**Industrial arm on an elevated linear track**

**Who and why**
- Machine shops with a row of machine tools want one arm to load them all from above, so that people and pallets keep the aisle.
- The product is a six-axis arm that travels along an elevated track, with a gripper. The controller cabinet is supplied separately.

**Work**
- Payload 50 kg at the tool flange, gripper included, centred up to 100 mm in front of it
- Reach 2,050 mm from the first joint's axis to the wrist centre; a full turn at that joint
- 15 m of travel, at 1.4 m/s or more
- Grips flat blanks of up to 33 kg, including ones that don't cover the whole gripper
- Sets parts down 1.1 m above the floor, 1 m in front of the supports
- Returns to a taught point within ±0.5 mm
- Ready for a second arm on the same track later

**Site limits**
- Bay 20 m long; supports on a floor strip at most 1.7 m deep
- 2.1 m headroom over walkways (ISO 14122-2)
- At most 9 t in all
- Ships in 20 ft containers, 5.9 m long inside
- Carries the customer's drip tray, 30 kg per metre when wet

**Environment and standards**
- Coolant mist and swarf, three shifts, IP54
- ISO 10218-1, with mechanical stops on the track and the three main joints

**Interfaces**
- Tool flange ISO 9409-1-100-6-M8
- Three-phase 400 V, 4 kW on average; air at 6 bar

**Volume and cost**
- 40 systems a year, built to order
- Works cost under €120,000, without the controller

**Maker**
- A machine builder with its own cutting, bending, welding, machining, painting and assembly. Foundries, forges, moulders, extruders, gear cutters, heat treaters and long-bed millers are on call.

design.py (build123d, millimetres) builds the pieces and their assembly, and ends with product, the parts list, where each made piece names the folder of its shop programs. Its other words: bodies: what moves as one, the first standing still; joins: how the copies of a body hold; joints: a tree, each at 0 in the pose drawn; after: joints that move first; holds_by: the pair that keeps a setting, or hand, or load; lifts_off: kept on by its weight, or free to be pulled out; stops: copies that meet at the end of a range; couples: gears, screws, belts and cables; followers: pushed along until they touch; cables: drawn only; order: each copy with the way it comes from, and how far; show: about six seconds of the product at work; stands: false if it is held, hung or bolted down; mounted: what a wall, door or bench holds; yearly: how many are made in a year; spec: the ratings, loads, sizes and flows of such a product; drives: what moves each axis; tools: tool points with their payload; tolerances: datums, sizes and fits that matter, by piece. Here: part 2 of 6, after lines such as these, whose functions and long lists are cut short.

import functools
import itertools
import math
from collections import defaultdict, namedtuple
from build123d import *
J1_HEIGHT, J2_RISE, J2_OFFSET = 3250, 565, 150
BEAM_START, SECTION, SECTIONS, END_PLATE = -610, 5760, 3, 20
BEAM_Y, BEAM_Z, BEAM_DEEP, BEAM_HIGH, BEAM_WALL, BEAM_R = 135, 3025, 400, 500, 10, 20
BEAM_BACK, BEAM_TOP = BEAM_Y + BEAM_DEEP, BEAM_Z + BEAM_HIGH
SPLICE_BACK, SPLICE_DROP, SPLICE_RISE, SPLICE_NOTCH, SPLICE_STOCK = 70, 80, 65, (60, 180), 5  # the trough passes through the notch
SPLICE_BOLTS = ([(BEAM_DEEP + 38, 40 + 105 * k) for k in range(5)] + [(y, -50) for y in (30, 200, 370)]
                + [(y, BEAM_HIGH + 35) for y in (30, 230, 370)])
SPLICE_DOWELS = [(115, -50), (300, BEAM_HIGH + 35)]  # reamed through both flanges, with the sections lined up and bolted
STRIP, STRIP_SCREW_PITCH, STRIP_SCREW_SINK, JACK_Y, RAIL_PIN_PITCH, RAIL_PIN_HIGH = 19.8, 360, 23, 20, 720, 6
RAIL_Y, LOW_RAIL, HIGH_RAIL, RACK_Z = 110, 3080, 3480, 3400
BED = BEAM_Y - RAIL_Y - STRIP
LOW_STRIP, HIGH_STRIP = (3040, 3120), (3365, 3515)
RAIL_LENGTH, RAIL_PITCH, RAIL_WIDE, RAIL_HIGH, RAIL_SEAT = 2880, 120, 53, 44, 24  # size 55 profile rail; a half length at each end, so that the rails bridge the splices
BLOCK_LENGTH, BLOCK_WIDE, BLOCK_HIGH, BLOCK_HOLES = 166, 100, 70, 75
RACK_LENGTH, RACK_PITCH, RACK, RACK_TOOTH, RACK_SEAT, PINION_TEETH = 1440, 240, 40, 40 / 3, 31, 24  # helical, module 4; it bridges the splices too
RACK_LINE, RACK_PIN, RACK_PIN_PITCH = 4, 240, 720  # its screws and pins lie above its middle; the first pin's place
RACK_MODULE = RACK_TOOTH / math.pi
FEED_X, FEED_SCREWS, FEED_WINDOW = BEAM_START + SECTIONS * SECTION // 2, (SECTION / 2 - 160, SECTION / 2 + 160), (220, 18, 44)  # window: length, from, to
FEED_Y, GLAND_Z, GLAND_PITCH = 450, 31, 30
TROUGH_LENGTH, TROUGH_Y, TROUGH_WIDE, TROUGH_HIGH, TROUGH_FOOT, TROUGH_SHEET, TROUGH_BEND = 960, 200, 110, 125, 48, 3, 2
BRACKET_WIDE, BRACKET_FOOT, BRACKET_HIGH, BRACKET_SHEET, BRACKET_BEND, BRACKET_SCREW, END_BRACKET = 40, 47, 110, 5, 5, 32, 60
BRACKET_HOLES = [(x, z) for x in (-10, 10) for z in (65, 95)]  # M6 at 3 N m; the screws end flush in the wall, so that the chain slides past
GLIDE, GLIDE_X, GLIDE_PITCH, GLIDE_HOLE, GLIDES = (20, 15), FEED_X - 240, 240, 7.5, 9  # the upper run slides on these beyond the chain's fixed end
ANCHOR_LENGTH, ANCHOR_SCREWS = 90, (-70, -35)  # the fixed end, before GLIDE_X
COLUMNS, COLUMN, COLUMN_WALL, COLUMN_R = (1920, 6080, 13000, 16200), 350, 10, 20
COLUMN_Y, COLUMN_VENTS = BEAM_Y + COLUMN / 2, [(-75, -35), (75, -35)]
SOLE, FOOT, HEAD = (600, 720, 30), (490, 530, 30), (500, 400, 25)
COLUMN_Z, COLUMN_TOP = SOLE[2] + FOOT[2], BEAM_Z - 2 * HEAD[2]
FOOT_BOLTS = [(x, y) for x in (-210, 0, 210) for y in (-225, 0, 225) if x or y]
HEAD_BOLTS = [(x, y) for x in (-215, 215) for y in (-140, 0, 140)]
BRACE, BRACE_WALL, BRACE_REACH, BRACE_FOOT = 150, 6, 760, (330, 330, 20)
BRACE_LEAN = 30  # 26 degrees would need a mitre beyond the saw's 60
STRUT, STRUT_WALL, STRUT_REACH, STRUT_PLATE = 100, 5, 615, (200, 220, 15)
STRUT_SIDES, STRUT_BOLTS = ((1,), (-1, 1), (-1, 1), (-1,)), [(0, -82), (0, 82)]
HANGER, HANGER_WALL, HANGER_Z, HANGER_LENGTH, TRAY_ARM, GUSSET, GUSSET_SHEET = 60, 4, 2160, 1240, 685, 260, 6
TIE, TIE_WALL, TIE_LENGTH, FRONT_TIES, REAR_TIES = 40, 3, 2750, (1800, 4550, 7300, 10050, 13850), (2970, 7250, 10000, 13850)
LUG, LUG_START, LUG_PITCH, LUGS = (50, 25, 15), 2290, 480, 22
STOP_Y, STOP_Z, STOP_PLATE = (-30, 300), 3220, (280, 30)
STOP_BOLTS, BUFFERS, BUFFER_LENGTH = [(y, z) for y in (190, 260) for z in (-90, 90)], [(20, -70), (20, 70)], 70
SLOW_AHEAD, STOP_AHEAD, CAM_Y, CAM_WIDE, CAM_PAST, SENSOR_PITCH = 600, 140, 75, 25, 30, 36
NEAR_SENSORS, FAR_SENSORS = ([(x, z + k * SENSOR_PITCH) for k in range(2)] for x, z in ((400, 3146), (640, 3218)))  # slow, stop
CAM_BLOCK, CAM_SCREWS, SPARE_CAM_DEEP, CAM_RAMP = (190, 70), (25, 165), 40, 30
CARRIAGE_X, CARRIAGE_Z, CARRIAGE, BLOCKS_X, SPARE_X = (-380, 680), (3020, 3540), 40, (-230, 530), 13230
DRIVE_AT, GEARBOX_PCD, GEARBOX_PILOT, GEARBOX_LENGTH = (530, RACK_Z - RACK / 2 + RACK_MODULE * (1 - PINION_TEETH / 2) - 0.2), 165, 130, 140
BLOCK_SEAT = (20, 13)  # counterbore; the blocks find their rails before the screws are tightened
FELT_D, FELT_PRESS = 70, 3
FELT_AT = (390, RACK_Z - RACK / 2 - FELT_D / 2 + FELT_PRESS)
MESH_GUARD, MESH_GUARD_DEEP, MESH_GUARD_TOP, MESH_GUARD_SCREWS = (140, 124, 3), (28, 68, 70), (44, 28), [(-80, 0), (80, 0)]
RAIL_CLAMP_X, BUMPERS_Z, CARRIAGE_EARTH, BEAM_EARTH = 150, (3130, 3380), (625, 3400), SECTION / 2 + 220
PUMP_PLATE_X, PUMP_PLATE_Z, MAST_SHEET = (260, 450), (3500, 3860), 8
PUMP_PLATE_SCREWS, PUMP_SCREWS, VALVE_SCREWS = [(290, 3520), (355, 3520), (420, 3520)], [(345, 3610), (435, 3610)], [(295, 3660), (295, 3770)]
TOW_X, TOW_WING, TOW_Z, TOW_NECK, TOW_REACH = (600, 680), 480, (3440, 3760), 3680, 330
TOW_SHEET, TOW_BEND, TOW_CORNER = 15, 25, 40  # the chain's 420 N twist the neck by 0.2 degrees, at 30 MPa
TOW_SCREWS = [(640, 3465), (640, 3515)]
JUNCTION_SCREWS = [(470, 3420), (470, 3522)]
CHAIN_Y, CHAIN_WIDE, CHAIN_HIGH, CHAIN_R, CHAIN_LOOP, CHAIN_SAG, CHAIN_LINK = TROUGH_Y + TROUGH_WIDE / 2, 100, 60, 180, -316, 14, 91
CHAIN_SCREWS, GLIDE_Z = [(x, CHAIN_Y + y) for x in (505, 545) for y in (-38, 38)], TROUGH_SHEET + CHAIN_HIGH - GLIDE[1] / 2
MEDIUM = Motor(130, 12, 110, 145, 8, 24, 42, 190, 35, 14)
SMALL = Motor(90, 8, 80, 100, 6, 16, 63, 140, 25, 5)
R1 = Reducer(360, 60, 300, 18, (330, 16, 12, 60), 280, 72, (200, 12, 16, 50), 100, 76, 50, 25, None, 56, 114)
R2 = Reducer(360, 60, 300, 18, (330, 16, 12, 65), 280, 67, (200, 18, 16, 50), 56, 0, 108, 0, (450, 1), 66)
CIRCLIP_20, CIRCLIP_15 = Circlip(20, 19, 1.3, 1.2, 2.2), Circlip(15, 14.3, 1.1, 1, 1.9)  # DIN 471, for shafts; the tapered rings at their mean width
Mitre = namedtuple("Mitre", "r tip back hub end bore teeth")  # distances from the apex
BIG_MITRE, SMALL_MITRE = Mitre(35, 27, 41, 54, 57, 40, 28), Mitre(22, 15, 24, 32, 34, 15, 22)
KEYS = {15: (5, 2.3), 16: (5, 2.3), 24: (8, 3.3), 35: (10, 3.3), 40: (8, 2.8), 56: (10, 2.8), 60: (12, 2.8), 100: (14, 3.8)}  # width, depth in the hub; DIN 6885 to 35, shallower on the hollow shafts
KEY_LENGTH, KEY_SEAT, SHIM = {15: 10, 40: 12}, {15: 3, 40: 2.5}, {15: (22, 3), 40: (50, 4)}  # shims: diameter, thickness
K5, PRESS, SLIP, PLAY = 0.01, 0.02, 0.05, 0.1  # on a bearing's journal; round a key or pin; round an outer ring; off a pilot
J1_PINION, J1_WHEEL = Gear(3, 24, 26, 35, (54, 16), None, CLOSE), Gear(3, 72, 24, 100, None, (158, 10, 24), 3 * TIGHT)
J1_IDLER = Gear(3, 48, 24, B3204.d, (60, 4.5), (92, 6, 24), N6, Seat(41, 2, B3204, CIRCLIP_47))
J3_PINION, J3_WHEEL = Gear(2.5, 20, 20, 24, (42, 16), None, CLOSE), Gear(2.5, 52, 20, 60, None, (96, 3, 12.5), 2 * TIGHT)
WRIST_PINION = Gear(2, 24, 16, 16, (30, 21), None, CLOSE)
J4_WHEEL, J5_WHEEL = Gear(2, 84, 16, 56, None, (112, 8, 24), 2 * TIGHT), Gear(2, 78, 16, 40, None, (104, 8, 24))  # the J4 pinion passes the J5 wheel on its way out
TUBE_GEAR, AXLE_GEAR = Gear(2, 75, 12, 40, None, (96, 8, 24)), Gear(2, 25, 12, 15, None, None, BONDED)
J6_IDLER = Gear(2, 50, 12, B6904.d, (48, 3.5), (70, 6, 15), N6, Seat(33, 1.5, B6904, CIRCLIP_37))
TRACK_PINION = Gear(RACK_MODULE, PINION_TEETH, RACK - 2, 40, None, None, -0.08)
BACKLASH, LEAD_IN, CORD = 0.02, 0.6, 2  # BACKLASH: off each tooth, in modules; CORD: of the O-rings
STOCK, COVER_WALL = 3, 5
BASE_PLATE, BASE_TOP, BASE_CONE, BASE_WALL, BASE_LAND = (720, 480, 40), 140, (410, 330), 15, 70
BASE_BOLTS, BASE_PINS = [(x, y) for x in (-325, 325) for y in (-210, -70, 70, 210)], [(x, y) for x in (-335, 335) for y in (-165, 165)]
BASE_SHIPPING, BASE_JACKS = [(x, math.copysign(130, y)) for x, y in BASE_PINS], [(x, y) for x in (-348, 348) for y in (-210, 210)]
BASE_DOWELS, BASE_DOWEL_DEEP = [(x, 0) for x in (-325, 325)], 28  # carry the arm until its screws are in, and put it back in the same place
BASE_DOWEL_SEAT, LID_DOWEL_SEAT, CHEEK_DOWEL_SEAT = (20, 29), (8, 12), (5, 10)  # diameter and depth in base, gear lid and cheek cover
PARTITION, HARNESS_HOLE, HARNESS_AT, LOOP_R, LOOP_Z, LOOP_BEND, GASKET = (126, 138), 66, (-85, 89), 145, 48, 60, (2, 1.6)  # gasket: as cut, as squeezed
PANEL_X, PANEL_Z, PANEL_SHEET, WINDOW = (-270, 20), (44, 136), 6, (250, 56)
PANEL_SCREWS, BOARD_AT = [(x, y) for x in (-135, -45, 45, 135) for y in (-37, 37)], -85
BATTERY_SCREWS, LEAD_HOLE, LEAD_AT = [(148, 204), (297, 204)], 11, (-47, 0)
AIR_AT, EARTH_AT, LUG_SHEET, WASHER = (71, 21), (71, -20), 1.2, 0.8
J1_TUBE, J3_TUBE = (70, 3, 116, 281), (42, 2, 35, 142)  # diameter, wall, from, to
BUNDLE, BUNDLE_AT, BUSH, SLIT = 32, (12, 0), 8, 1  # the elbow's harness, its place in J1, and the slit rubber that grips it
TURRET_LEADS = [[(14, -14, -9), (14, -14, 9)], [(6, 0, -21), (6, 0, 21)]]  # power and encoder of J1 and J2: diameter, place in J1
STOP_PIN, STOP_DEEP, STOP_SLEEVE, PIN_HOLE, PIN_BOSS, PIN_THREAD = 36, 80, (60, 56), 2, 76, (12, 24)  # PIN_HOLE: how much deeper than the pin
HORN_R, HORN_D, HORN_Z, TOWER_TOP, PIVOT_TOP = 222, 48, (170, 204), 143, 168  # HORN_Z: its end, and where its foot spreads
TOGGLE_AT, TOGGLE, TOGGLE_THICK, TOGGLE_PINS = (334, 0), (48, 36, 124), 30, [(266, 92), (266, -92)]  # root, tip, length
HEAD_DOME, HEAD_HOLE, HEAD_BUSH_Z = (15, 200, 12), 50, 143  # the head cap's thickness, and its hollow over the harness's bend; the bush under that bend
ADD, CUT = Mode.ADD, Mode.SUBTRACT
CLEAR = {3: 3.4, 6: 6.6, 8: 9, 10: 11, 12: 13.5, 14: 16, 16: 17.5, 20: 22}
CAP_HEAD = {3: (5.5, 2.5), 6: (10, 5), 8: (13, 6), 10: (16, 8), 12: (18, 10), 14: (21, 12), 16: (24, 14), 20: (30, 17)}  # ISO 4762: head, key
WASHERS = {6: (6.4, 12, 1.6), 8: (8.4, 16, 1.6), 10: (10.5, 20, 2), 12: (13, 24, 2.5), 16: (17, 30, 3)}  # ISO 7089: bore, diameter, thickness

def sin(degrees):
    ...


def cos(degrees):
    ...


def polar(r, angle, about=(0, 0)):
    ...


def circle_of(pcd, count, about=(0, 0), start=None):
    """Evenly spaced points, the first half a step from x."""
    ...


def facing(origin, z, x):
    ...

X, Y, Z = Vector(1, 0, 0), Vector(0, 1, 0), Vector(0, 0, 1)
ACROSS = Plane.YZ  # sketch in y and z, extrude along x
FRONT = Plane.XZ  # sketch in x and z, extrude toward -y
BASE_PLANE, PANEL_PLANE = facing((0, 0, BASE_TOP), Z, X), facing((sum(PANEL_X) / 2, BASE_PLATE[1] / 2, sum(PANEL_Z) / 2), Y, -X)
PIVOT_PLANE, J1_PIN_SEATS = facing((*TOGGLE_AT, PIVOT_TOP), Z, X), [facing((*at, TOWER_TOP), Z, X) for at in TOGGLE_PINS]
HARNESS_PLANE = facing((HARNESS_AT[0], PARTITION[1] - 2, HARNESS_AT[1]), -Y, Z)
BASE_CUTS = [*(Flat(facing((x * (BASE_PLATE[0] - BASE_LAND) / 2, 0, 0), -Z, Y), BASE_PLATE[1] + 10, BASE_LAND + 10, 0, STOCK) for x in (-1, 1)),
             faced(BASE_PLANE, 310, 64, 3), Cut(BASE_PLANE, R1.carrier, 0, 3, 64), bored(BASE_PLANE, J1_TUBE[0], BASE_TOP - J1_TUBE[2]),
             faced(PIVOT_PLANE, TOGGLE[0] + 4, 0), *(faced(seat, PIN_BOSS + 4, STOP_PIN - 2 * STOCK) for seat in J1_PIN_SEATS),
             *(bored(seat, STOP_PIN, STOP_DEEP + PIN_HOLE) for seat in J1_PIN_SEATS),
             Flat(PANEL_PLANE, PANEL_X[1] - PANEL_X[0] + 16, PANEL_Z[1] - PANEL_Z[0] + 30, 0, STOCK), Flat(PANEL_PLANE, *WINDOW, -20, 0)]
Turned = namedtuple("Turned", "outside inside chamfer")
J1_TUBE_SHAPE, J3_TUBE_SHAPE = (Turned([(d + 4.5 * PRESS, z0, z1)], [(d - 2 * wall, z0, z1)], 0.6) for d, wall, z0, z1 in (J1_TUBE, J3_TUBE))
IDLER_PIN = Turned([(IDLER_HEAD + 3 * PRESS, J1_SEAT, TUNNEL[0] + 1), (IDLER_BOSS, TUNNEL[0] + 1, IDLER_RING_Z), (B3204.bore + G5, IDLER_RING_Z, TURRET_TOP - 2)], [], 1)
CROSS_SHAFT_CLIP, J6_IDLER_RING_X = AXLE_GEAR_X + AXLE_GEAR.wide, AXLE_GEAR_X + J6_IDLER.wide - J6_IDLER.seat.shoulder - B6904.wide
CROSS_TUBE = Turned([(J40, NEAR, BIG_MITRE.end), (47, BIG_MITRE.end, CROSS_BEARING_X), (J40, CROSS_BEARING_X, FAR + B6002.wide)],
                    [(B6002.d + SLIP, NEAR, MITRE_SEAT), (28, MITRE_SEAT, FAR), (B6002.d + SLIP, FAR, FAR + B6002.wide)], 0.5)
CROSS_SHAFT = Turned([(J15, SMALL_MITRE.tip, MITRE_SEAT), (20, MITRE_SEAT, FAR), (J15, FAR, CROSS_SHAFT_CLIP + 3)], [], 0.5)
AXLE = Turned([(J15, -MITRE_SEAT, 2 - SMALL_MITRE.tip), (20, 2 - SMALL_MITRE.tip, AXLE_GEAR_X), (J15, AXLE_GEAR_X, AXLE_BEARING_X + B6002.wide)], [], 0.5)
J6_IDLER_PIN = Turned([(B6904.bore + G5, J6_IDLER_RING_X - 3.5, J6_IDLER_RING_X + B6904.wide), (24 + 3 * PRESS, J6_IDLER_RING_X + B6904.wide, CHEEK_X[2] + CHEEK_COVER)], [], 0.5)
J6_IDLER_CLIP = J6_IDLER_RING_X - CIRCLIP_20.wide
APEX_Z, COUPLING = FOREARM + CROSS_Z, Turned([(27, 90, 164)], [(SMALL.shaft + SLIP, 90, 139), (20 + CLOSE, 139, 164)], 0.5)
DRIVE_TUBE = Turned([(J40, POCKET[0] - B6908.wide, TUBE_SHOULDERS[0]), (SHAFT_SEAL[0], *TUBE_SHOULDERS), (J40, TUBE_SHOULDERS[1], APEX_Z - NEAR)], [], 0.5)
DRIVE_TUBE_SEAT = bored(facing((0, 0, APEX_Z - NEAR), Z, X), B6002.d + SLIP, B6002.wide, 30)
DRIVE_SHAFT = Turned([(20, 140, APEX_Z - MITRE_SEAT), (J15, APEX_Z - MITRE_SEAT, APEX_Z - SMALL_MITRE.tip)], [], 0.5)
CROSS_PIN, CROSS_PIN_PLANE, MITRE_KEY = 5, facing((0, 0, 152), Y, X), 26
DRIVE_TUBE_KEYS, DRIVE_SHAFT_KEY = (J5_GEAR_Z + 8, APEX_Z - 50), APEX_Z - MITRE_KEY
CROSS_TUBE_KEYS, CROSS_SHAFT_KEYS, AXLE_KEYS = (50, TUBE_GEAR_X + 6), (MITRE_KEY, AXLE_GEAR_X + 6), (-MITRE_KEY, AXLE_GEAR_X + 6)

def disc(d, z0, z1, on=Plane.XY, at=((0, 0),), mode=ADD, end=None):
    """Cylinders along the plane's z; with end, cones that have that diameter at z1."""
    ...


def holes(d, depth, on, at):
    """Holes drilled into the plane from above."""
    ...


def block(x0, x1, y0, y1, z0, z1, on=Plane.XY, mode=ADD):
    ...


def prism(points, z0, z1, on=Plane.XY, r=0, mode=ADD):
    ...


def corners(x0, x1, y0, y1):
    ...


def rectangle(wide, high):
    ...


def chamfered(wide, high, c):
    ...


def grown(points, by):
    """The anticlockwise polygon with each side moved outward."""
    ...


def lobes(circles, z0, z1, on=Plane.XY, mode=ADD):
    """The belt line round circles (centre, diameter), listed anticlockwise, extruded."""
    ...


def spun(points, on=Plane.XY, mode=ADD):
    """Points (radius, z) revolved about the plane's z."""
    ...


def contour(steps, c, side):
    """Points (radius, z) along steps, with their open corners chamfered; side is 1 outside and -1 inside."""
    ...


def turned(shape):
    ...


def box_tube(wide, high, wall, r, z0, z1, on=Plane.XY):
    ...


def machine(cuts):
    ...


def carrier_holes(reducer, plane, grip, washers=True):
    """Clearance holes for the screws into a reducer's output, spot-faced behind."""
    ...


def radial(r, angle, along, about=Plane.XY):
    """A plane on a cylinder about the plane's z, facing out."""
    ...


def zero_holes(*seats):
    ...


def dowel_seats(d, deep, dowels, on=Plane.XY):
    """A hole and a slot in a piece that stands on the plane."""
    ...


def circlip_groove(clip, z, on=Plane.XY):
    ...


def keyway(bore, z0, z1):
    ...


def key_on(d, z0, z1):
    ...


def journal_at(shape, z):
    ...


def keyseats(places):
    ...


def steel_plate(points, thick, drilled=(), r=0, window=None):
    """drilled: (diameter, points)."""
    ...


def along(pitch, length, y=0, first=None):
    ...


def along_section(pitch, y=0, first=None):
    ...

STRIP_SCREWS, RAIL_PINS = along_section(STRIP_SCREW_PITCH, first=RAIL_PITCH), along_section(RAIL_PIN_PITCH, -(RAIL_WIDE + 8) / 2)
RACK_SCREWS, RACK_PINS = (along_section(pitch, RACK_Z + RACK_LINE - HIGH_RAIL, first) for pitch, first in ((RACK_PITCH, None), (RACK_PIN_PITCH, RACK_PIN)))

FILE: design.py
def splice_plate():
    (near, far), rear, top = SPLICE_NOTCH, BEAM_DEEP + SPLICE_BACK, BEAM_HIGH + SPLICE_RISE
    points = [(0, -SPLICE_DROP), (rear, -SPLICE_DROP), (rear, top), (far, top), (far, BEAM_HIGH), (near, BEAM_HIGH), (near, top), (0, top)]
    return steel_plate(points, END_PLATE, [(CLEAR[16], SPLICE_BOLTS), (16, SPLICE_DOWELS)], 4, corners(40, BEAM_DEEP - 40, 40, BEAM_HIGH - 40))


def make_splice_flange():
    """Faced on +z after welding; it holds the dowels."""
    return splice_plate()


def make_mating_flange():
    """Faced on -z after welding; it goes onto the dowels."""
    return splice_plate()


def make_end_plate():
    return steel_plate(corners(0, BEAM_DEEP, 0, BEAM_HIGH), END_PLATE, [(16, [(y - BEAM_Y, STOP_Z + z - BEAM_Z) for y, z in STOP_BOLTS])], 10)


def seating_strip(edges, rail, drilled=()):
    """x from the section's middle, y up from the rail's, z away from the beam."""
    jacks = [(x, side * JACK_Y) for x, _ in STRIP_SCREWS for side in (-1, 1)]
    with BuildPart() as strip:
        block(1 - SECTION / 2, SECTION / 2 - 1, edges[0] - rail, edges[1] - rail, 0, STRIP)
        for d, at in [(14, along_section(RAIL_PITCH)), (CLEAR[10], STRIP_SCREWS), (8, jacks + RAIL_PINS), *drilled]:
            disc(d, 0, STRIP, at=at, mode=CUT)
        disc(CLEAR[10], STRIP - (STRIP_SCREW_SINK - CLEAR[10]) / 2, STRIP, at=STRIP_SCREWS, mode=CUT, end=STRIP_SCREW_SINK)
    return strip.part


def make_low_strip():
    return seating_strip(LOW_STRIP, LOW_RAIL)


def make_high_strip():
    return seating_strip(HIGH_STRIP, HIGH_RAIL, [(8, RACK_SCREWS + RACK_PINS)])


def strip_bed(edges, rail):
    """It lies on the flat of the tube's face."""
    with BuildPart() as bed:
        block(1 - SECTION / 2, SECTION / 2 - 1, max(edges[0], BEAM_Z + BEAM_R) - rail, min(edges[1], BEAM_TOP - BEAM_R) - rail, -BED, 0)
        holes(CLEAR[10], BED, Plane.XY, STRIP_SCREWS)
    return bed.part


def make_column_pad():
    return steel_plate(rectangle(*HEAD[:2]), HEAD[2], [(20, HEAD_BOLTS)], 10)


def make_strut_pad():
    return steel_plate(rectangle(*STRUT_PLATE[:2]), HEAD[2], [(16, STRUT_BOLTS)], 10)


def cam_bar(ahead):
    return steel_plate(corners(-CAM_PAST, ahead, -CAM_WIDE / 2, CAM_WIDE / 2), BEAM_Y - CAM_Y)


def make_cam():
    return cam_bar(STOP_AHEAD)


def make_slow_cam():
    return cam_bar(SLOW_AHEAD)


def make_sole_plate():
    return steel_plate(chamfered(*SOLE[:2], 45), SOLE[2], [(20, FOOT_BOLTS), (24.5, rectangle(SOLE[0] - 110, SOLE[1] - 100))])


def make_foot_plate():
    return steel_plate(rectangle(*FOOT[:2]), FOOT[2], [(CLEAR[20], FOOT_BOLTS)], 25)


def make_head_plate():
    return steel_plate(rectangle(*HEAD[:2]), HEAD[2], [(CLEAR[20], HEAD_BOLTS), (12.5, [(0, 0)])], 10)


def make_column():
    with BuildPart() as column:
        box_tube(COLUMN, COLUMN, COLUMN_WALL, COLUMN_R, 0, COLUMN_TOP - COLUMN_Z)
        holes(22, COLUMN_WALL, facing((0, -COLUMN / 2, COLUMN_TOP - COLUMN_Z), -Y, X), COLUMN_VENTS)
    return column.part


def raking_tube(side, wall, length, start, end):
    """A square tube along z, mitred by start and end degrees toward x."""
    with BuildPart() as tube:
        box_tube(side, side, wall, 2 * wall, -2 * side, length + 2 * side)
        split(bisect_by=facing((0, 0, 0), (-sin(start), 0, cos(start)), Y), keep=Keep.TOP)
        split(bisect_by=facing((0, 0, length), (-sin(end), 0, cos(end)), Y), keep=Keep.BOTTOM)
    return tube.part


BRACE_CUT = (BRACE, BRACE_WALL, BRACE_REACH / sin(BRACE_LEAN), -BRACE_LEAN, 90 - BRACE_LEAN)
STRUT_CUT = (STRUT, STRUT_WALL, STRUT_REACH / sin(45), -45, 45)


def make_brace():
    return raking_tube(*BRACE_CUT)


def make_strut():
    return raking_tube(*STRUT_CUT)


def make_brace_foot():
    return steel_plate(rectangle(*BRACE_FOOT[:2]), BRACE_FOOT[2], [(CLEAR[20], rectangle(250, 250)), (12.5, [(0, 0)])], 35)


def make_strut_plate():
    return steel_plate(rectangle(*STRUT_PLATE[:2]), STRUT_PLATE[2], [(CLEAR[16], STRUT_BOLTS), (12.5, [(0, 0)])], 10)


def square_tube(side, wall, length):
    with BuildPart() as tube:
        box_tube(side, side, wall, 2 * wall, 0, length)
    return tube.part


def make_hanger():
    return square_tube(HANGER, HANGER_WALL, HANGER_LENGTH)


def make_tray_arm():
    return square_tube(HANGER, HANGER_WALL, TRAY_ARM)


def make_tie():
    return square_tube(TIE, TIE_WALL, TIE_LENGTH)


def make_gusset():
    return steel_plate([(0, 0), (0, GUSSET), (-30, GUSSET), (-GUSSET, 30), (-GUSSET, 0)], GUSSET_SHEET)


def make_tie_lug():
    return steel_plate(rectangle(*LUG[:2]), LUG[2], [(8, [(0, 0)])])


def make_stop_plate():
    return steel_plate(corners(*STOP_Y, -STOP_PLATE[0] / 2, STOP_PLATE[0] / 2), STOP_PLATE[1], [(CLEAR[16], STOP_BOLTS), (12, BUFFERS)], 20)


def bent(path, sheet, r, x0, x1):
    """Sheet along x whose outer face follows path in y and z; it bends to the left, with inner radius r."""
    inner = grown(path, -sheet)
    for k, (a, b) in ((0, path[:2]), (-1, path[-2:])):
        way = (Vector(*b) - Vector(*a)).normalized()
        inner[k] = (path[k][0] - way.Y * sheet, path[k][1] + way.X * sheet)
    with BuildSketch(ACROSS.offset(x0)) as section:
        with BuildLine():
            FilletPolyline(*path, radius=r + sheet)
            FilletPolyline(*inner, radius=r)
            Line(path[0], inner[0])
            Line(path[-1], inner[-1])
        make_face()
    extrude(section.sketch, x1 - x0, dir=X)


def angle(foot, high, sheet, r, x0, x1):
    """The foot lies on z = 0 and points to -y; the wall's outer face stands on y = 0."""
    bent([(-foot, 0), (0, 0), (0, high)], sheet, r, x0, x1)


def trough(length, brackets=()):
    """One side of the trough. It is screwed to a bracket at each end, and to any others so far from its ends."""
    screws = [(side * (length / 2 - at + x), z) for side in (-1, 1) for at in (0, *brackets) for x, z in BRACKET_HOLES if x < at]
    with BuildPart() as side:
        angle(TROUGH_FOOT, TROUGH_HIGH, TROUGH_SHEET, TROUGH_BEND, 1 - length / 2, length / 2 - 1)
        disc(6, 0, TROUGH_SHEET, FRONT, screws, CUT)
        disc(GLIDE_HOLE, 0, TROUGH_SHEET, FRONT, [(x - length / 2, GLIDE_Z) for x, _ in along(GLIDE_PITCH, length)], CUT)
    return side.part


def make_trough():
    return trough(TROUGH_LENGTH)


def feed_window(by, z0, z1, mode=ADD):
    length, low, high = FEED_WINDOW
    prism(corners(-length / 2 - by, length / 2 + by, low - by, high + by), z0, z1, FRONT, 10 + by, mode)


def make_feed_trough():
    with BuildPart() as side:
        add(make_trough())
        feed_window(0, 0, TROUGH_SHEET, CUT)
    return side.part


def make_edge_grommet():
    with BuildPart() as edge:
        feed_window(0, 0, TROUGH_SHEET)
        feed_window(3, -1.5, 0)
        feed_window(3, TROUGH_SHEET, TROUGH_SHEET + 1.5)
        feed_window(-2, -1.5, TROUGH_SHEET + 1.5, CUT)
    return edge.part


def make_end_trough():
    return trough(TROUGH_LENGTH / 2, [END_BRACKET])


def make_trough_bracket():
    with BuildPart() as bracket:
        angle(BRACKET_FOOT, BRACKET_HIGH, BRACKET_SHEET, BRACKET_BEND, -BRACKET_WIDE / 2, BRACKET_WIDE / 2)
        disc(CLEAR[8], 0, BRACKET_SHEET, at=[(0, -BRACKET_SCREW)], mode=CUT)
        disc(CLEAR[6], 0, BRACKET_SHEET, FRONT, BRACKET_HOLES, CUT)
    return bracket.part


def make_glide_strip():
    """z off the trough's wall."""
    return steel_plate(corners(2, TROUGH_LENGTH - 2, -GLIDE[1] / 2, GLIDE[1] / 2), GLIDE[0], [(6, along(GLIDE_PITCH, TROUGH_LENGTH))])


RAIL_CLAMP_HOLES = [(0, -BLOCK_HOLES / 2), (0, BLOCK_HOLES / 2)]
RAIL_SECTION = [(RAIL_WIDE / 2, 0), (RAIL_WIDE / 2, 14), (19, 21), (19, 26), (RAIL_WIDE / 2, 33), (RAIL_WIDE / 2, 39), (22, RAIL_HIGH)]
RAIL_SECTION += [(-y, z) for y, z in RAIL_SECTION[::-1]]


def make_rail(length=RAIL_LENGTH):
    with BuildPart() as rail:
        prism(RAIL_SECTION, 0, length, ACROSS)
        disc(CLEAR[14], 0, RAIL_HIGH, at=along(RAIL_PITCH, length), mode=CUT)
        disc(23, RAIL_SEAT, RAIL_HIGH, at=along(RAIL_PITCH, length), mode=CUT)
    return rail.part


def make_end_rail():
    return make_rail(RAIL_LENGTH / 2)


def make_rail_clamp():
    spindle = facing((0, 0, 40), Y, X)
    with BuildPart() as clamp:
        block(-24, 24, -BLOCK_WIDE / 2, BLOCK_WIDE / 2, 13, BLOCK_HIGH)
        prism(RAIL_SECTION, -30, 30, ACROSS, mode=CUT)
        disc(22, BLOCK_WIDE / 2, 85, spindle)
        block(0, 95, -6, 6, 73, 83, spindle)  # lever
        holes(12, 19, Plane.XY.offset(BLOCK_HIGH), RAIL_CLAMP_HOLES)
    return clamp.part


def make_runner_block():
    with BuildPart() as runner:
        block(-60, 60, -BLOCK_WIDE / 2, BLOCK_WIDE / 2, 13, BLOCK_HIGH)
        block(-BLOCK_LENGTH / 2, BLOCK_LENGTH / 2, -48, 48, 14, BLOCK_HIGH - 3)  # return caps and wipers
        prism(grown(RAIL_SECTION, 0.05), -BLOCK_LENGTH, BLOCK_LENGTH, ACROSS, mode=CUT)
        holes(12, 19, Plane.XY.offset(BLOCK_HIGH), rectangle(BLOCK_HOLES, BLOCK_HOLES))
    return runner.part


def make_rack(length=RACK_LENGTH):
    with BuildPart() as rack:  # teeth drawn straight
        flank = [(RACK_TOOTH / 4 + (y - RACK_MODULE) * sin(20) / cos(20), y) for y in (0, 2.25 * RACK_MODULE)]
        gap = flank + [(RACK_TOOTH - x, y) for x, y in flank[::-1]]
        teeth = [(k * RACK_TOOTH + x, y - RACK / 2) for k in range(round(length / RACK_TOOTH)) for x, y in gap]
        prism([(0, -RACK / 2), *teeth, (length, -RACK / 2), (length, RACK / 2), (0, RACK / 2)], 0, RACK)
        disc(CLEAR[8], 0, RACK, at=along(RACK_PITCH, length, RACK_LINE), mode=CUT)
        disc(15, RACK_SEAT, RACK, at=along(RACK_PITCH, length, RACK_LINE), mode=CUT)
        disc(8, 0, RACK, at=along(RACK_PIN_PITCH, length, RACK_LINE, RACK_PIN), mode=CUT)
    return rack.part


def make_end_rack():
    return make_rack(RACK_LENGTH / 2)


def make_buffer():
    with BuildPart() as buffer:
        spun([(0, -22), (6, -22), (6, 0), (42, 0), (42, 8), (14, BUFFER_LENGTH), (0, BUFFER_LENGTH)])
    return buffer.part


# The energy chain is 9.6 m long, which reaches the beam's far buffers, and fed at mid-travel. Its fixed end, bow and towed end are pieces;
# the straight runs between them, whose lengths change as it rolls, stand among the cables
CHAIN_FLOOR = BEAM_TOP + TROUGH_SHEET
CHAIN_CENTRE = (CHAIN_LOOP, CHAIN_FLOOR + CHAIN_HIGH / 2 + CHAIN_R)
CHAIN_CREST, CHAIN_END = polar(CHAIN_R, 90 - CHAIN_SAG, CHAIN_CENTRE), (TOW_WING - 20, TOW_Z[1] - CHAIN_HIGH / 2 - 2)
CHAIN_LOW, CHAIN_TAIL = CHAIN_CENTRE[1] - CHAIN_R, CHAIN_LOOP + 4 * CHAIN_LINK
CHAIN_TOWED = polar(CHAIN_LINK, -CHAIN_SAG, CHAIN_CREST)


def chain_links(path, gaps):
    """Links along a path in x and z; gaps: the places and slopes of the openings between their cross bars."""
    def band(half):
        left, right = ([shifted(*path[:2], by, 0), *grown(path, by)[1:-1], shifted(*path[-2:], by, 1)] for by in (half, -half))
        return left + right[::-1]

    def shifted(a, b, by, end):
        return polar(by, math.degrees(math.atan2(b[1] - a[1], b[0] - a[0])) - 90, (a, b)[end])

    prism(band(CHAIN_HIGH / 2), -CHAIN_WIDE / 2, CHAIN_WIDE / 2, FRONT)
    prism(band(CHAIN_HIGH / 2 - 6), 8 - CHAIN_WIDE / 2, CHAIN_WIDE / 2 - 8, FRONT, mode=CUT)
    with Locations(*[FRONT.location * Pos(*at) * Rot(0, 0, turn) for at, turn in gaps]):
        Box(40, CHAIN_HIGH + 10, CHAIN_WIDE - 16, mode=CUT)


def make_chain():
    step = (180 + CHAIN_SAG) / 8
    with BuildPart() as chain:
        chain_links([(CHAIN_TAIL, CHAIN_LOW), *(polar(CHAIN_R, 270 - k * step, CHAIN_CENTRE) for k in range(9))],
                    [(polar(CHAIN_R, 270 - (k + 0.5) * step, CHAIN_CENTRE), -(k + 0.5) * step) for k in range(8)]
                    + [((x, CHAIN_LOW), 0) for x in range(CHAIN_LOOP + CHAIN_LINK // 2, CHAIN_TAIL, CHAIN_LINK)])
    return chain.part


def make_chain_end():
    run = Vector(*CHAIN_END) - Vector(*CHAIN_TOWED)
    with BuildPart() as chain:
        chain_links([CHAIN_TOWED, CHAIN_END, (TOW_WING + 85, CHAIN_END[1])],
                    [(tuple(Vector(*CHAIN_TOWED) + run * ((k + 0.5) / 7))[:2], -CHAIN_SAG) for k in range(7)])
        block(TOW_WING + 5, TOW_WING + 85, -CHAIN_WIDE / 2, CHAIN_WIDE / 2, TOW_Z[1] - 12, TOW_Z[1])
        holes(6, 12, facing((0, -CHAIN_Y, TOW_Z[1]), Z, X), CHAIN_SCREWS)
    return chain.part


def make_chain_anchor():
    with BuildPart() as anchor:
        block(-ANCHOR_LENGTH, 0, -CHAIN_WIDE / 2, CHAIN_WIDE / 2, 0, CHAIN_HIGH)
        block(-ANCHOR_LENGTH, 0, 8 - CHAIN_WIDE / 2, CHAIN_WIDE / 2 - 8, 6, CHAIN_HIGH, mode=CUT)
        block(-15, 0, -CHAIN_WIDE / 2, CHAIN_WIDE / 2, CHAIN_HIGH - 6, CHAIN_HIGH)
        block(-15, 0, -CHAIN_WIDE / 2, CHAIN_WIDE / 2, 6, 12)  # the cables are tied to this bar
        disc(CLEAR[8], 0, 6, at=[(x, 0) for x in ANCHOR_SCREWS], mode=CUT)
    return anchor.part


def make_feed_box():
    reach = (FEED_SCREWS[1] - FEED_SCREWS[0]) / 2
    with BuildPart() as box:
        block(-reach - 15, reach + 15, -45, 60, 0, 4)
        prism(corners(20 - reach, reach - 20, -45, 60), 4, 130, r=10)
        disc(CLEAR[8], 0, 4, at=[(-reach, 0), (reach, 0)], mode=CUT)
        disc(28, 45, 63, FRONT, [(GLAND_PITCH * (k - 3), GLAND_Z) for k in range(7)])  # glands
    return box.part


# ================================================================ carriage
BLOCK_SCREWS = [(x + u, z + v) for x in BLOCKS_X for z in (LOW_RAIL, HIGH_RAIL) for u, v in rectangle(BLOCK_HOLES, BLOCK_HOLES)]
RAIL_CLAMP_SCREWS = [(RAIL_CLAMP_X + u, HIGH_RAIL + v) for u, v in RAIL_CLAMP_HOLES]
SPARE_CAM_SCREWS = [(CARRIAGE_X[0] + x, z) for x in CAM_SCREWS for _, z in FAR_SENSORS]


def make_carriage_plate():
    """x along the track, y up from J1, z out of the front."""
    def low(points):
        return [(x, z - J1_HEIGHT) for x, z in points]

    near_end = facing((CARRIAGE_X[0], -J1_HEIGHT, -CARRIAGE / 2), -X, Y)
    with BuildPart() as plate:
        prism(low(corners(*CARRIAGE_X, *CARRIAGE_Z)), -CARRIAGE, 0, r=15)
        holes(GEARBOX_PILOT + 3, CARRIAGE, Plane.XY, low([DRIVE_AT]))  # with room to set the mesh
        holes(CLEAR[12], CARRIAGE, Plane.XY, low(BLOCK_SCREWS + RAIL_CLAMP_SCREWS))
        holes(*BLOCK_SEAT, Plane.XY, low(BLOCK_SCREWS + RAIL_CLAMP_SCREWS))
        holes(20, CARRIAGE, Plane.XY, BASE_BOLTS)
        holes(20, BASE_DOWEL_DEEP + PIN_HOLE, Plane.XY, BASE_DOWELS)  # blind, so that a dowel cannot work out
        holes(12, CARRIAGE, Plane.XY, low([FELT_AT]))
        disc(6, -CARRIAGE, 14 - CARRIAGE, at=low([(DRIVE_AT[0] + x, DRIVE_AT[1] + z) for x, z in MESH_GUARD_SCREWS]), mode=CUT)  # from behind
        holes(18, CARRIAGE, Plane.XY, low(NEAR_SENSORS + FAR_SENSORS))  # M18 x 1
        holes(12, 30, near_end, [(z, 0) for z in BUMPERS_Z])
        holes(CLEAR[10], CARRIAGE, Plane.XY, low(SPARE_CAM_SCREWS))
        holes(10, CARRIAGE, Plane.XY, low(circle_of(GEARBOX_PCD, 4, DRIVE_AT) + PUMP_PLATE_SCREWS + TOW_SCREWS))
        holes(6, 20, Plane.XY, low(JUNCTION_SCREWS + [CARRIAGE_EARTH]))
    return plate.part


def make_cam_block():
    """x from the spare carriage's near end, y up."""
    return steel_plate(corners(0, CAM_BLOCK[0], -CAM_BLOCK[1] / 2, CAM_BLOCK[1] / 2), CAM_Y - CARRIAGE,
                       [(CLEAR[10], [(x, side * SENSOR_PITCH / 2) for x in CAM_SCREWS for side in (-1, 1)])])


def spare_cam(ahead):
    """x from the spare carriage's near end; the sensors pass its face y = 0."""
    tip, ramp = FAR_SENSORS[0][0] - CARRIAGE_X[1] - BUFFER_LENGTH - ahead, SPARE_CAM_DEEP * cos(CAM_RAMP) / sin(CAM_RAMP)
    with BuildPart() as cam:
        prism([(tip, 0), (CAM_BLOCK[0], 0), (CAM_BLOCK[0], SPARE_CAM_DEEP), (tip - ramp, SPARE_CAM_DEEP)], -CAM_WIDE / 2, CAM_WIDE / 2)
        holes(10, SPARE_CAM_DEEP, FRONT, [(x, 0) for x in CAM_SCREWS])
    return cam.part


def make_spare_cam():
    return spare_cam(STOP_AHEAD)


def make_spare_slow_cam():
    return spare_cam(SLOW_AHEAD)


def make_pump_plate():
    return steel_plate(corners(*PUMP_PLATE_X, *PUMP_PLATE_Z), MAST_SHEET, [(CLEAR[10], PUMP_PLATE_SCREWS), (6, PUMP_SCREWS + VALVE_SCREWS)], 10)


def make_towing_bracket():
    with BuildPart() as bracket:
        top = TOW_Z[1] + TOW_SHEET
        bent([(TOW_REACH, top), (-TOW_SHEET, top), (-TOW_SHEET, TOW_Z[0])], TOW_SHEET, TOW_BEND, TOW_WING, TOW_X[1])
        prism(corners(TOW_WING - TOW_CORNER, TOW_X[0], TOW_Z[0] - TOW_CORNER, TOW_NECK), 0, TOW_SHEET, FRONT, TOW_CORNER, CUT)
        disc(CLEAR[10], 0, TOW_SHEET, FRONT, TOW_SCREWS, CUT)
        holes(CLEAR[6], TOW_SHEET, Plane.XY.offset(top), CHAIN_SCREWS)
    return bracket.part


def make_pump():
    """y up, z off the pump plate; the origin lies between its screws."""
    upright = facing((0, 0, 55), Y, Z)
    with BuildPart() as pump:
        block(-55, 55, -40, 40, 0, 6)
        prism(corners(-36, 36, -55, 60), 6, 100, r=10)
        disc(92, 60, 85, upright)
        disc(80, 85, 215, upright)
        disc(92, 215, 240, upright)
        disc(30, 100, 112, at=[(0, 10)])
        disc(CLEAR[6], 0, 6, at=[(-45, 0), (45, 0)], mode=CUT)
    return pump.part


def make_distributor():
    with BuildPart() as valve:
        prism(rectangle(34, 130), 0, 28, r=4)
        disc(12, 28, 44, at=[(0, 18 * k) for k in range(-2, 3)])
        disc(CLEAR[6], 0, 28, at=[(0, -55), (0, 55)], mode=CUT)
    return valve.part


def make_junction_box():
    with BuildPart() as box:
        block(-12, 110, -60, 60, 0, 4)
        prism(corners(12, 110, -50, 60), 4, 80, r=8)
        disc(CLEAR[6], 0, 4, at=[(0, -51), (0, 51)], mode=CUT)
    return box.part


def make_felt_axle():
    with BuildPart() as axle:
        spun([(0, -18), (6, -18), (6, 0), (12, 0), (12, 31.8), (6, 31.8), (6, 64.2), (10, 64.2), (10, 67), (0, 67)])
    return axle.part


def make_felt_wheel():
    with BuildPart() as wheel:  # its teeth are left out
        spun(corners(6.05, FELT_D / 2, 32, 64))
    return wheel.part


def make_pinion_guard():
    """x from the carriage plate's back toward the beam, z up from the pinion's axis."""
    (wide, high, sheet), (to_rack, to_strip, deep), (under_rack, under_strip) = MESH_GUARD, MESH_GUARD_DEEP, MESH_GUARD_TOP
    with BuildPart() as guard:
        box_tube(wide, high, sheet, 2 * sheet, 0, deep, ACROSS)
        block(to_rack, deep, -wide, wide, under_rack, high, mode=CUT)
        block(to_strip, deep, -wide, wide, under_strip, high, mode=CUT)
        prism(corners(-wide / 2, wide / 2, -high / 2, under_strip), deep, deep + sheet, ACROSS, 2 * sheet)
        for side in (-1, 1):
            block(0, sheet, *sorted((side * (wide / 2 - 1), side * (wide / 2 + 22))), -12, 12)
        disc(CLEAR[6], 0, sheet, ACROSS, MESH_GUARD_SCREWS, CUT)
    return guard.part


def earth_lug(screw):
    with BuildPart() as lug:  # DIN 46234
        disc(2 * screw, 0, LUG_SHEET)
        block(0, 2 * screw + 4, -3, 3, 0, LUG_SHEET)
        block(screw + 3, 2 * screw + 4, -3, 3, LUG_SHEET, 6)
        disc(screw + 0.4, 0, LUG_SHEET, mode=CUT)
    return lug.part


def toothed_washer(screw):
    with BuildPart() as washer:  # DIN 6797 A, pressed flat
        disc(2 * screw - 1, 0, WASHER)
        disc(screw + 0.4, 0, WASHER, mode=CUT)
        with PolarLocations(screw - 0.5, 8):
            Box(2.4, 1.6, 4 * WASHER, mode=CUT)
    return washer.part


def make_sensor():
    with BuildPart() as sensor:
        disc(18, -CAM_Y + 3, 10)  # 3 of its 8 mm from the cams; the lock nut sets the gap
        hexagon(24, 0, 4)
        disc(12, 10, 22)
    return sensor.part


def make_gearbox():
    """z toward the beam, 0 on the carriage's front."""
    with BuildPart() as case:
        prism(chamfered(142, 142, 10), -14, 0)
        disc(GEARBOX_PILOT, 0, 30)
        disc(80, 30, 62)
        disc(132, 20 - GEARBOX_LENGTH, -14)
        prism(chamfered(MEDIUM.square, MEDIUM.square, 10), -GEARBOX_LENGTH, 20 - GEARBOX_LENGTH)
        disc(CLEAR[10], -14, 0, at=circle_of(GEARBOX_PCD, 4), mode=CUT)
        disc(40.1, -GEARBOX_LENGTH, 62, mode=CUT)
        disc(100, -76, -24, mode=CUT)
        disc(MEDIUM.pilot, -GEARBOX_LENGTH, 4 - GEARBOX_LENGTH, mode=CUT)
        disc(8, -GEARBOX_LENGTH, 18 - GEARBOX_LENGTH, at=circle_of(MEDIUM.pcd, 4), mode=CUT)
    return case.part


def make_gearbox_output():
    with BuildPart() as shaft:
        disc(98, -60, -24.1)  # planet carrier
        disc(40, -24.1, RAIL_Y - 2)
        key_on(40, RAIL_Y - RACK + 2, RAIL_Y - 4)
    return shaft.part


def make_gearbox_input():
    with BuildPart() as sun:
        disc(40, 5 - GEARBOX_LENGTH, -60.1)
        disc(70, -75.9, -60.1)
        disc(MEDIUM.shaft + SLIP, -GEARBOX_LENGTH, MEDIUM.reach + 1 - GEARBOX_LENGTH, mode=CUT)
        keyway(MEDIUM.shaft, -GEARBOX_LENGTH, MEDIUM.reach + 1 - GEARBOX_LENGTH)
    return sun.part


def make_track_pinion():
    return spur_gear(TRACK_PINION)  # teeth drawn straight


# ================================================================ motors, reducers, bearings
def ring_size(pilot):
    return round(pilot + 2)


def ring_groove(pilot, side, z=0):
    """In a face, round a pilot; the O-ring is squeezed by a fifth."""
    r = ring_size(pilot) / 2
    spun(corners(r, r + 1.35 * CORD, *sorted((z, z + side * 0.8 * CORD))), mode=CUT)


def o_ring(inside, cord):
    with BuildPart() as ring:
        Torus((inside + cord) / 2, cord / 2)
    return ring.part


def stator(m):
    """The flange's face is z = 0, the shaft points to +z and the plugs to +y."""
    slim = m.pcd / 2 - CAP_HEAD[m.screw][0] / 2 - 3
    with BuildPart() as case:
        prism(chamfered(m.square, m.square, m.square / 16), -m.flange, 0)
        prism(chamfered(m.square - 2, m.square - 2, m.square - 2 - slim * math.sqrt(2)), -m.body, -m.flange)
        disc(m.pilot - PLAY, 0, 3)
        disc(m.square * 0.22, m.square / 2 - 2, m.square / 2 + 14, facing((0, 0, 30 - m.body), Y, X))  # power and brake plug
        disc(m.shaft + 0.1, -m.body, 3, mode=CUT)
        disc(m.square * 0.55, 50 - m.body, -m.flange - 10, mode=CUT)
        disc(m.square * 0.65, 14 - m.body, 30 - m.body, mode=CUT)  # brake
        disc(CLEAR[m.screw], -m.flange, 0, at=circle_of(m.pcd, 4), mode=CUT)
        ring_groove(m.pilot, -1)
    return case.part


def rotor(m):
    with BuildPart() as shaft:
        disc(m.shaft, -m.body - 8, m.reach)
        disc(m.square * 0.55 - 1.5, 50.1 - m.body, -m.flange - 10.1)
        disc(m.square * 0.65 - 2, 19 - m.body, 25 - m.body)  # brake disc
        disc(m.square * 0.4, -m.body - 10, -m.body - 8)  # encoder disc
        key_on(m.shaft, m.reach * 0.2, m.reach - 1)
    return shaft.part


def encoder(m):
    with BuildPart() as cap:
        disc(m.square * 0.56, -m.body - m.cap, -m.body, end=m.square * 0.64)
        disc(14, 0, m.square * 0.32 + 10, facing((0, 0, -m.body - m.cap / 2), Y, X))
        disc(m.square * 0.46, -m.body - 14, -m.body, mode=CUT)
    return cap.part


def reducer_case(r):
    pcd, count, thread, _ = r.case
    with BuildPart() as case:
        disc(r.d, 0, r.thick)
        disc(r.pilot - PLAY, -r.spigot, 0)
        if r.rim:
            disc(r.rim[0], r.rim[1], r.thick)
        disc(r.carrier, -r.spigot, r.thick, mode=CUT)
        disc(r.carrier + 8, r.thick * 0.2, r.thick * 0.6, mode=CUT)  # main bearings and pin ring
        disc(CLEAR[thread], 0, r.thick, at=circle_of(pcd, count), mode=CUT)
        holes(CAP_HEAD[thread][0] + 1, thread + 1, Plane.XY.offset(r.thick), circle_of(pcd, count))
        ring_groove(r.pilot, 1)
    return case.part


def reducer_carrier(r):
    pcd, count, thread, length = r.out
    with BuildPart() as carrier:
        disc(r.carrier - PLAY, 1 - r.spigot, r.face)
        disc(r.carrier + 7.8, r.thick * 0.2 + 0.05, r.thick * 0.6 - 0.05)
        disc(r.shaft + 0.1, -r.spigot, r.face if r.bore else r.thick * 0.5 + 0.1, mode=CUT)
        disc(r.shaft + 8, 2, 10, mode=CUT)
        holes(thread, 2 * thread + 4, Plane.XY.offset(r.face), circle_of(pcd, count))
        if r.seal:
            ring_groove(r.seal, -1, r.face)
        if r is R2:
            holes(8, r.face, Plane.XY.offset(r.face), [(0, 0)])  # the grease leaves here
    return carrier.part


def reducer_input(r, motor=None):
    with BuildPart() as shaft:
        disc(r.shaft, -r.tail, r.face - 3 if r.bore else r.thick * 0.5)
        disc(r.shaft + 7.8, 2.05, 9.95)
        if motor:
            disc(motor.shaft + SLIP, -r.tail, motor.reach - r.tail, mode=CUT)
            keyway(motor.shaft, -r.tail, motor.reach - r.tail)
        else:
            disc(r.shaft + 5, r.seat - r.tail, -r.spigot)  # collar
            key_on(r.shaft, 2 - r.tail, 12 - r.tail) if r.bore else keyseats([(r.shaft, MITRE_KEY - SMALL_MITRE.tip - r.tail)])
        if r.bore:
            disc(r.bore, -r.tail, r.face, mode=CUT)
    return shaft.part


def inner_ring(b):
    with BuildPart() as ring:
        step = (b.d - b.bore) / 2
        spun([(b.bore / 2, 0), (b.bore / 2 + step * 0.3, 0), (b.bore / 2 + step * 0.3, b.wide * 0.3), (b.bore / 2 + step * 0.6, b.wide / 2),
              (b.bore / 2 + step * 0.3, b.wide * 0.7), (b.bore / 2 + step * 0.3, b.wide), (b.bore / 2, b.wide)])
    return ring.part


def outer_ring(b):
    with BuildPart() as ring:  # with balls and seals
        step = (b.d - b.bore) / 2
        near = b.bore / 2 + step * 0.3 + 0.05
        spun([(b.d / 2, 0), (b.d / 2, b.wide), (b.d / 2 - step * 0.3, b.wide), (near, b.wide * 0.9), (near, b.wide * 0.7), (near + step * 0.3, b.wide / 2),
              (near, b.wide * 0.3), (near, b.wide * 0.1), (b.d / 2 - step * 0.3, 0)])
    return ring.part

def set_screw_plane(g):
    """Through the middle of a gear's hub, a quarter turn from the key."""
    return facing((0, 0, (g.back + g.end) / 2 if isinstance(g, Mitre) else g.wide + g.hub[1] / 2), Y, X)


def mitre_gear(g):
    """The apex is the origin. Teeth are drawn up to the pitch cone only, and out to their full tip diameter."""
    seat, outer = g.r + 2 if g.bore > 30 else g.tip, g.r + 2 * g.r / g.teeth * cos(45)
    with BuildPart() as gear:
        nose = [(g.tip - 2, seat), (g.tip - 2, g.tip + 0.3)] if g.bore > 30 else []
        bore = (g.bore + PRESS) / 2  # H7
        spun([(bore, seat), *nose, (g.tip - 0.3, g.tip + 0.3 * bool(nose)), (outer, outer + 0.3), (outer, g.back), (g.hub / 2, g.back), (g.hub / 2, g.end),
              (bore, g.end)])
        middle = (g.r + g.tip) / 2
        with Locations(*[Rot(0, 0, (k + 0.5) * 360 / g.teeth) * Pos(middle, 0, middle) * Rot(0, 45, 0) for k in range(g.teeth)]):
            Box(3.4, 2.4, 2 * (g.r - g.tip), mode=CUT)
        keyway(g.bore, 0, g.end)
        disc(6, 0, g.hub, set_screw_plane(g), mode=CUT)
    return gear.part


def make_coupling():
    with BuildPart() as coupling:
        turned(COUPLING)
        keyway(SMALL.shaft, *COUPLING.outside[0][1:])
        disc(CROSS_PIN, -20, 20, CROSS_PIN_PLANE, mode=CUT)
    return coupling.part


def parallel_key(d):
    with BuildPart() as key:
        with BuildSketch(facing((d / 2 - KEY_SEAT[d], 0, 0), X, Z)):
            SlotOverall(KEY_LENGTH[d], KEYS[d][0])
        extrude(amount=KEY_SEAT[d] + KEYS[d][1] - 0.3)
    return key.part


def shim(bore, d, thick):
    with BuildPart() as ring:
        spun(corners((bore + PLAY) / 2, d / 2, 0, thick))
    return ring.part


def washer(thread):
    bore, d, thick = WASHERS[thread]
    with BuildPart() as ring:
        spun(corners(bore / 2, d / 2, 0, thick))
    return ring.part


def circlip(clip):
    with BuildPart() as ring:  # its lugs are left out
        spun(corners(*sorted((clip.groove / 2, clip.groove / 2 + math.copysign(clip.ring, clip.bore - clip.groove))), 0, clip.thick))
        block(0, clip.groove, -clip.ring, clip.ring, 0, clip.thick, mode=CUT)
    return ring.part


def lip_seal(shaft, bore, wide):
    """Open toward -z, where the grease is; the rubber stands 0.1 over its bore and 0.2 into the shaft."""
    lip, rim, web = shaft / 2 - 0.2, bore / 2 + 0.1, 0.7 * wide
    with BuildPart() as seal:
        spun([(lip, 1), (lip + 2, 1), (lip + 3.5, web), (rim - 2.5, web), (rim - 2.5, 0), (rim, 0), (rim, wide), (lip + 2, wide), (lip, 2.5)])
    return seal.part


def cable_bush(d, leads):
    """Rubber that is squeezed into a hole and grips the leads (diameter, x, y). They are laid in through slits, with their plugs on."""
    with BuildPart() as bush:
        disc(d, 0, BUSH)
        for lead, x, y in leads:
            disc(lead, 0, BUSH, at=[(x, y)], mode=CUT)
            block(0, d, -SLIT / 2, SLIT / 2, 0, BUSH, facing((x, y, 0), Z, (x, y, 0) if x or y else X), CUT)
    return bush.part


def make_j1_cable_clamp():
    return cable_bush(HARNESS_HOLE + 2, [(BUNDLE, *BUNDLE_AT), *TURRET_LEADS[0], *TURRET_LEADS[1]])


def make_j3_cable_clamp():
    return cable_bush(HEAD_HOLE + 2, [(BUNDLE, 0, 0)])


def liner(tube):
    """A split plastic bush that keeps the leads off a tube's end"""
    r, bore = tube[0] / 2 - tube[1], tube[0] / 2 - tube[1] - 2
    with BuildPart() as bush:
        spun([(bore, -10), (r, -10), (r, 0), (r + 1.5, 0), (r + 1.5, 3), (bore + 2, 3), (bore, 1)])
    return bush.part


# ================================================================ gears and shafts
def gear_blank(g):
    tip = g.module * (g.teeth + 2)
    hub = [(g.hub[0], g.wide, g.wide + g.hub[1])] if g.hub else []
    shoulder = [(g.seat.bore, 0, g.seat.shoulder)] if g.seat else []
    return Turned([(tip, 0, g.wide), *hub], [*shoulder, (g.bore + g.fit, g.seat.shoulder if g.seat else 0, g.wide + (g.hub[1] if g.hub else 0))], 0.3)


def spur_gear(g):
    """Involute teeth of 20 degrees; a tooth and the keyway lie on +x."""
    pitch = g.module * g.teeth / 2
    base, tip, root = pitch * cos(20), pitch + g.module, pitch - 1.25 * g.module

    def half(r):
        roll = math.acos(base / max(r, base))
        return math.degrees((math.pi / 2 - BACKLASH) * g.module / (2 * pitch) + math.tan(math.radians(20)) - math.radians(20) - math.tan(roll) + roll)

    start = max(base, root + 0.3 * g.module)
    foot = half(start) + math.degrees(0.2 * g.module / root)
    step, length = 360 / g.teeth, g.wide + (g.hub[1] if g.hub else 0)
    flank = [(r, half(r)) for r in (start, (start + tip) / 2, tip)]
    tooth = [Edge.make_line(polar(root, -foot), polar(start, -half(start))), Edge.make_three_point_arc(*(polar(r, -a) for r, a in flank)),
             Edge.make_three_point_arc(*(polar(tip, a * half(tip)) for a in (-1, 0, 1))), Edge.make_three_point_arc(*(polar(r, a) for r, a in flank[::-1])),
             Edge.make_line(polar(start, half(start)), polar(root, foot)), Edge.make_line(polar(root, foot), polar(root, step - foot))]
    with BuildPart() as gear:
        extrude(Face(Wire([edge.rotate(Axis.Z, k * step) for k in range(g.teeth) for edge in tooth])), g.wide, dir=Z)
        if g.hub:
            turned(Turned([(g.hub[0], 1, length)], [], 0.3))
        if g.seat:
            circlip_groove(g.seat.clip, g.seat.shoulder + g.seat.bearing.wide)
        elif g.hub:
            disc(6, 0, g.hub[0], set_screw_plane(g), mode=CUT)
        spun([(0, 0), *contour(gear_blank(g).inside, 0.3, -1), (0, length)], mode=CUT)
        if g.bore in KEYS:
            keyway(g.bore, 0, 60)
        if g.holes:
            disc(g.holes[2], 0, g.wide, at=circle_of(*g.holes[:2]), mode=CUT)
    return gear.part


def make_j1_pinion():
    return spur_gear(J1_PINION)


def make_j1_idler():
    return spur_gear(J1_IDLER)


def make_j1_wheel():
    return spur_gear(J1_WHEEL)


def make_j3_pinion():
    return spur_gear(J3_PINION)


def make_j3_wheel():
    return spur_gear(J3_WHEEL)


def make_wrist_pinion():
    return spur_gear(WRIST_PINION)


def make_j4_wheel():
    return spur_gear(J4_WHEEL)


def make_j5_wheel():
    return spur_gear(J5_WHEEL)


def make_tube_gear():
    return spur_gear(TUBE_GEAR)


def make_axle_gear():
    return spur_gear(AXLE_GEAR)


def make_j6_idler():
    return spur_gear(J6_IDLER)


def keyed_shaft(shape, keys=(), groove=None):
    with BuildPart() as shaft:
        turned(shape)
        keyseats([(journal_at(shape, z), z) for z in keys])
        if groove:
            circlip_groove(*groove)
    return shaft.part


def make_idler_pin():
    return keyed_shaft(IDLER_PIN)


def make_j6_idler_pin():
    return keyed_shaft(J6_IDLER_PIN, groove=(CIRCLIP_20, J6_IDLER_CLIP))


def make_cross_tube():
    return keyed_shaft(CROSS_TUBE, CROSS_TUBE_KEYS)


def make_cross_shaft():
    return keyed_shaft(CROSS_SHAFT, CROSS_SHAFT_KEYS, (CIRCLIP_15, CROSS_SHAFT_CLIP))


def make_wrist_axle():
    return keyed_shaft(AXLE, AXLE_KEYS)


def make_drive_tube():
    with BuildPart() as tube:
        add(keyed_shaft(DRIVE_TUBE, DRIVE_TUBE_KEYS))
        disc(DRIVE_TUBE_SEAT.hole, 0, APEX_Z, mode=CUT)
        machine([DRIVE_TUBE_SEAT])
    return tube.part


def make_drive_shaft():
    with BuildPart() as shaft:
        add(keyed_shaft(DRIVE_SHAFT, [DRIVE_SHAFT_KEY]))
        disc(CROSS_PIN, -20, 20, CROSS_PIN_PLANE, mode=CUT)
    return shaft.part


def make_j1_cable_tube():
    return keyed_shaft(J1_TUBE_SHAPE)


def make_j3_cable_tube():
    return keyed_shaft(J3_TUBE_SHAPE)


# ================================================================ base and turret
BASE_ZERO = radial(186, 270, 110)


@functools.cache
def base_casting():
    wide, high, thick = BASE_PLATE
    skin = thick - BASE_WALL
    with BuildPart() as base:
        prism(rectangle(wide, high), -STOCK, thick, r=28)
        fillet(base.edges().group_by(Axis.Z)[-1], 6)
        spun([(0, thick - 1), (BASE_CONE[0] / 2 + 12, thick - 1), (BASE_CONE[0] / 2 - 3, thick + 10), (BASE_CONE[1] / 2, BASE_TOP - 10),
              (BASE_CONE[1] / 2 - 10, BASE_TOP),
              (152, BASE_TOP), (150, BASE_TOP + 3 + STOCK), (0, BASE_TOP + 3 + STOCK)])
        prism(corners(PANEL_X[0] - 2, PANEL_X[1] + 2, thick - 8, PANEL_Z[1] + 2), -high / 2 - STOCK, -100, FRONT, 10)  # connector box
        disc(26, -20, 0, BASE_ZERO, end=22)
        block(BASE_LAND - wide / 2, wide / 2 - BASE_LAND, -high, high, -STOCK, 3, mode=CUT)
        for x0, x1 in ((BASE_LAND - wide / 2, -110), (-96, 96), (110, wide / 2 - BASE_LAND)):  # pockets between ribs
            for y0, y1 in ((28 - high / 2, -14), (14, high / 2 - 28)):
                prism(corners(x0, x1, y0, y1), 0, skin, r=15, mode=CUT)
        for x, y in TOGGLE_PINS:  # webs from the J1 stop to the cone
            prism([(100, (y - BASE_WALL) / 2), (x, y - BASE_WALL / 2), (x, y + BASE_WALL / 2), (100, (y + BASE_WALL) / 2)], 3, BASE_TOP - 14)
        spun([(0, 0), (BASE_CONE[0] / 2 - BASE_WALL, 0), (BASE_CONE[0] / 2 - BASE_WALL, thick), (BASE_CONE[1] / 2 - BASE_WALL + 8, BASE_TOP - 33),
              (BASE_CONE[1] / 2 - 20, BASE_TOP - 27), (0, BASE_TOP - 27)], mode=CUT)
        block(-160, PANEL_X[1] + 2, PARTITION[0], 200, thick + 2, PANEL_Z[1] - 10)
        prism(corners(PANEL_X[0] + 10, PANEL_X[1] - 10, thick + 14, PANEL_Z[1] - 11), 16 - high / 2, -PARTITION[1], FRONT, 8, CUT)
        prism([(x + HARNESS_AT[0], z + HARNESS_AT[1]) for x, z in rectangle(74, 70)], -PARTITION[0], -98, FRONT, 8, CUT)
        disc(HARNESS_HOLE, -10, 20, HARNESS_PLANE, mode=CUT)
        (x, y), inside = TOGGLE_PINS[0], PIN_BOSS - 2 * BASE_WALL
        lobes([(at, PIN_BOSS - 1) for at in TOGGLE_PINS], 3, TOWER_TOP - 6)  # a hollow pedestal carries the J1 stop
        disc(PIN_BOSS, thick - 1, TOWER_TOP + STOCK, at=TOGGLE_PINS)
        block(x, TOGGLE_AT[0], -BASE_WALL, BASE_WALL, thick - 1, TOWER_TOP - 7)
        disc(TOGGLE[0], thick - 1, PIVOT_TOP + STOCK, at=[TOGGLE_AT])
        lobes([(at, inside) for at in TOGGLE_PINS], 0, TOWER_TOP - STOP_DEEP - PIN_HOLE - BASE_WALL, mode=CUT)
        prism(corners(x - inside / 2 + 1, x + inside / 2 - 1, PIN_BOSS / 2 - y, y - PIN_BOSS / 2), 0, TOWER_TOP - 6 - BASE_WALL, r=12, mode=CUT)
        disc(STOP_PIN - 2 * STOCK, TOWER_TOP - STOP_DEEP - PIN_HOLE + STOCK, TOWER_TOP + STOCK, at=TOGGLE_PINS, mode=CUT)
        prism(rectangle(*(size - 2 * STOCK for size in WINDOW)), -20, STOCK, PANEL_PLANE, 8, CUT)
        disc(J1_TUBE[0] - 2 * STOCK, 100, 150, mode=CUT)
    return base.part


def make_base():
    with BuildPart() as base:
        add(base_casting())
        machine(BASE_CUTS)
        carrier_holes(R1, BASE_PLANE, 25, washers=False)
        top = Plane.XY.offset(BASE_PLATE[2])
        holes(CLEAR[20], BASE_PLATE[2], top, BASE_BOLTS)
        holes(34, 2, top, BASE_BOLTS)
        holes(12, BASE_PLATE[2], top, BASE_PINS + BASE_SHIPPING)  # for lifting eyes and shipping brackets
        holes(8, BASE_PLATE[2], top, BASE_JACKS)  # for screws that jack it off its dowels
        dowel_seats(*BASE_DOWEL_SEAT, BASE_DOWELS)
        holes(16, 30, PIVOT_PLANE, [(0, 0)])
        zero_holes(BASE_ZERO)
        holes(6, BASE_WALL, top, BATTERY_SCREWS[:1])
        holes(6, 18, top, BATTERY_SCREWS[1:])
        holes(6, 14, PANEL_PLANE, PANEL_SCREWS)
    return base.part


def make_j1_toggle():
    root, tip, length = TOGGLE
    with BuildPart() as toggle:
        lobes([((0, 0), root), ((length, 0), tip)], 0, TOGGLE_THICK)
        disc(20, 0, TOGGLE_THICK, mode=CUT)
    return toggle.part


def make_shoulder_screw():
    length = TOGGLE_THICK + 0.2
    with BuildPart() as screw:  # it stands on its shoulder's end
        shank(16, 22)
        disc(20 - SLIP, 0, length)
        disc(30, length, length + 14)
        hexagon(10, length + 6, length + 14, CUT)
    return screw.part
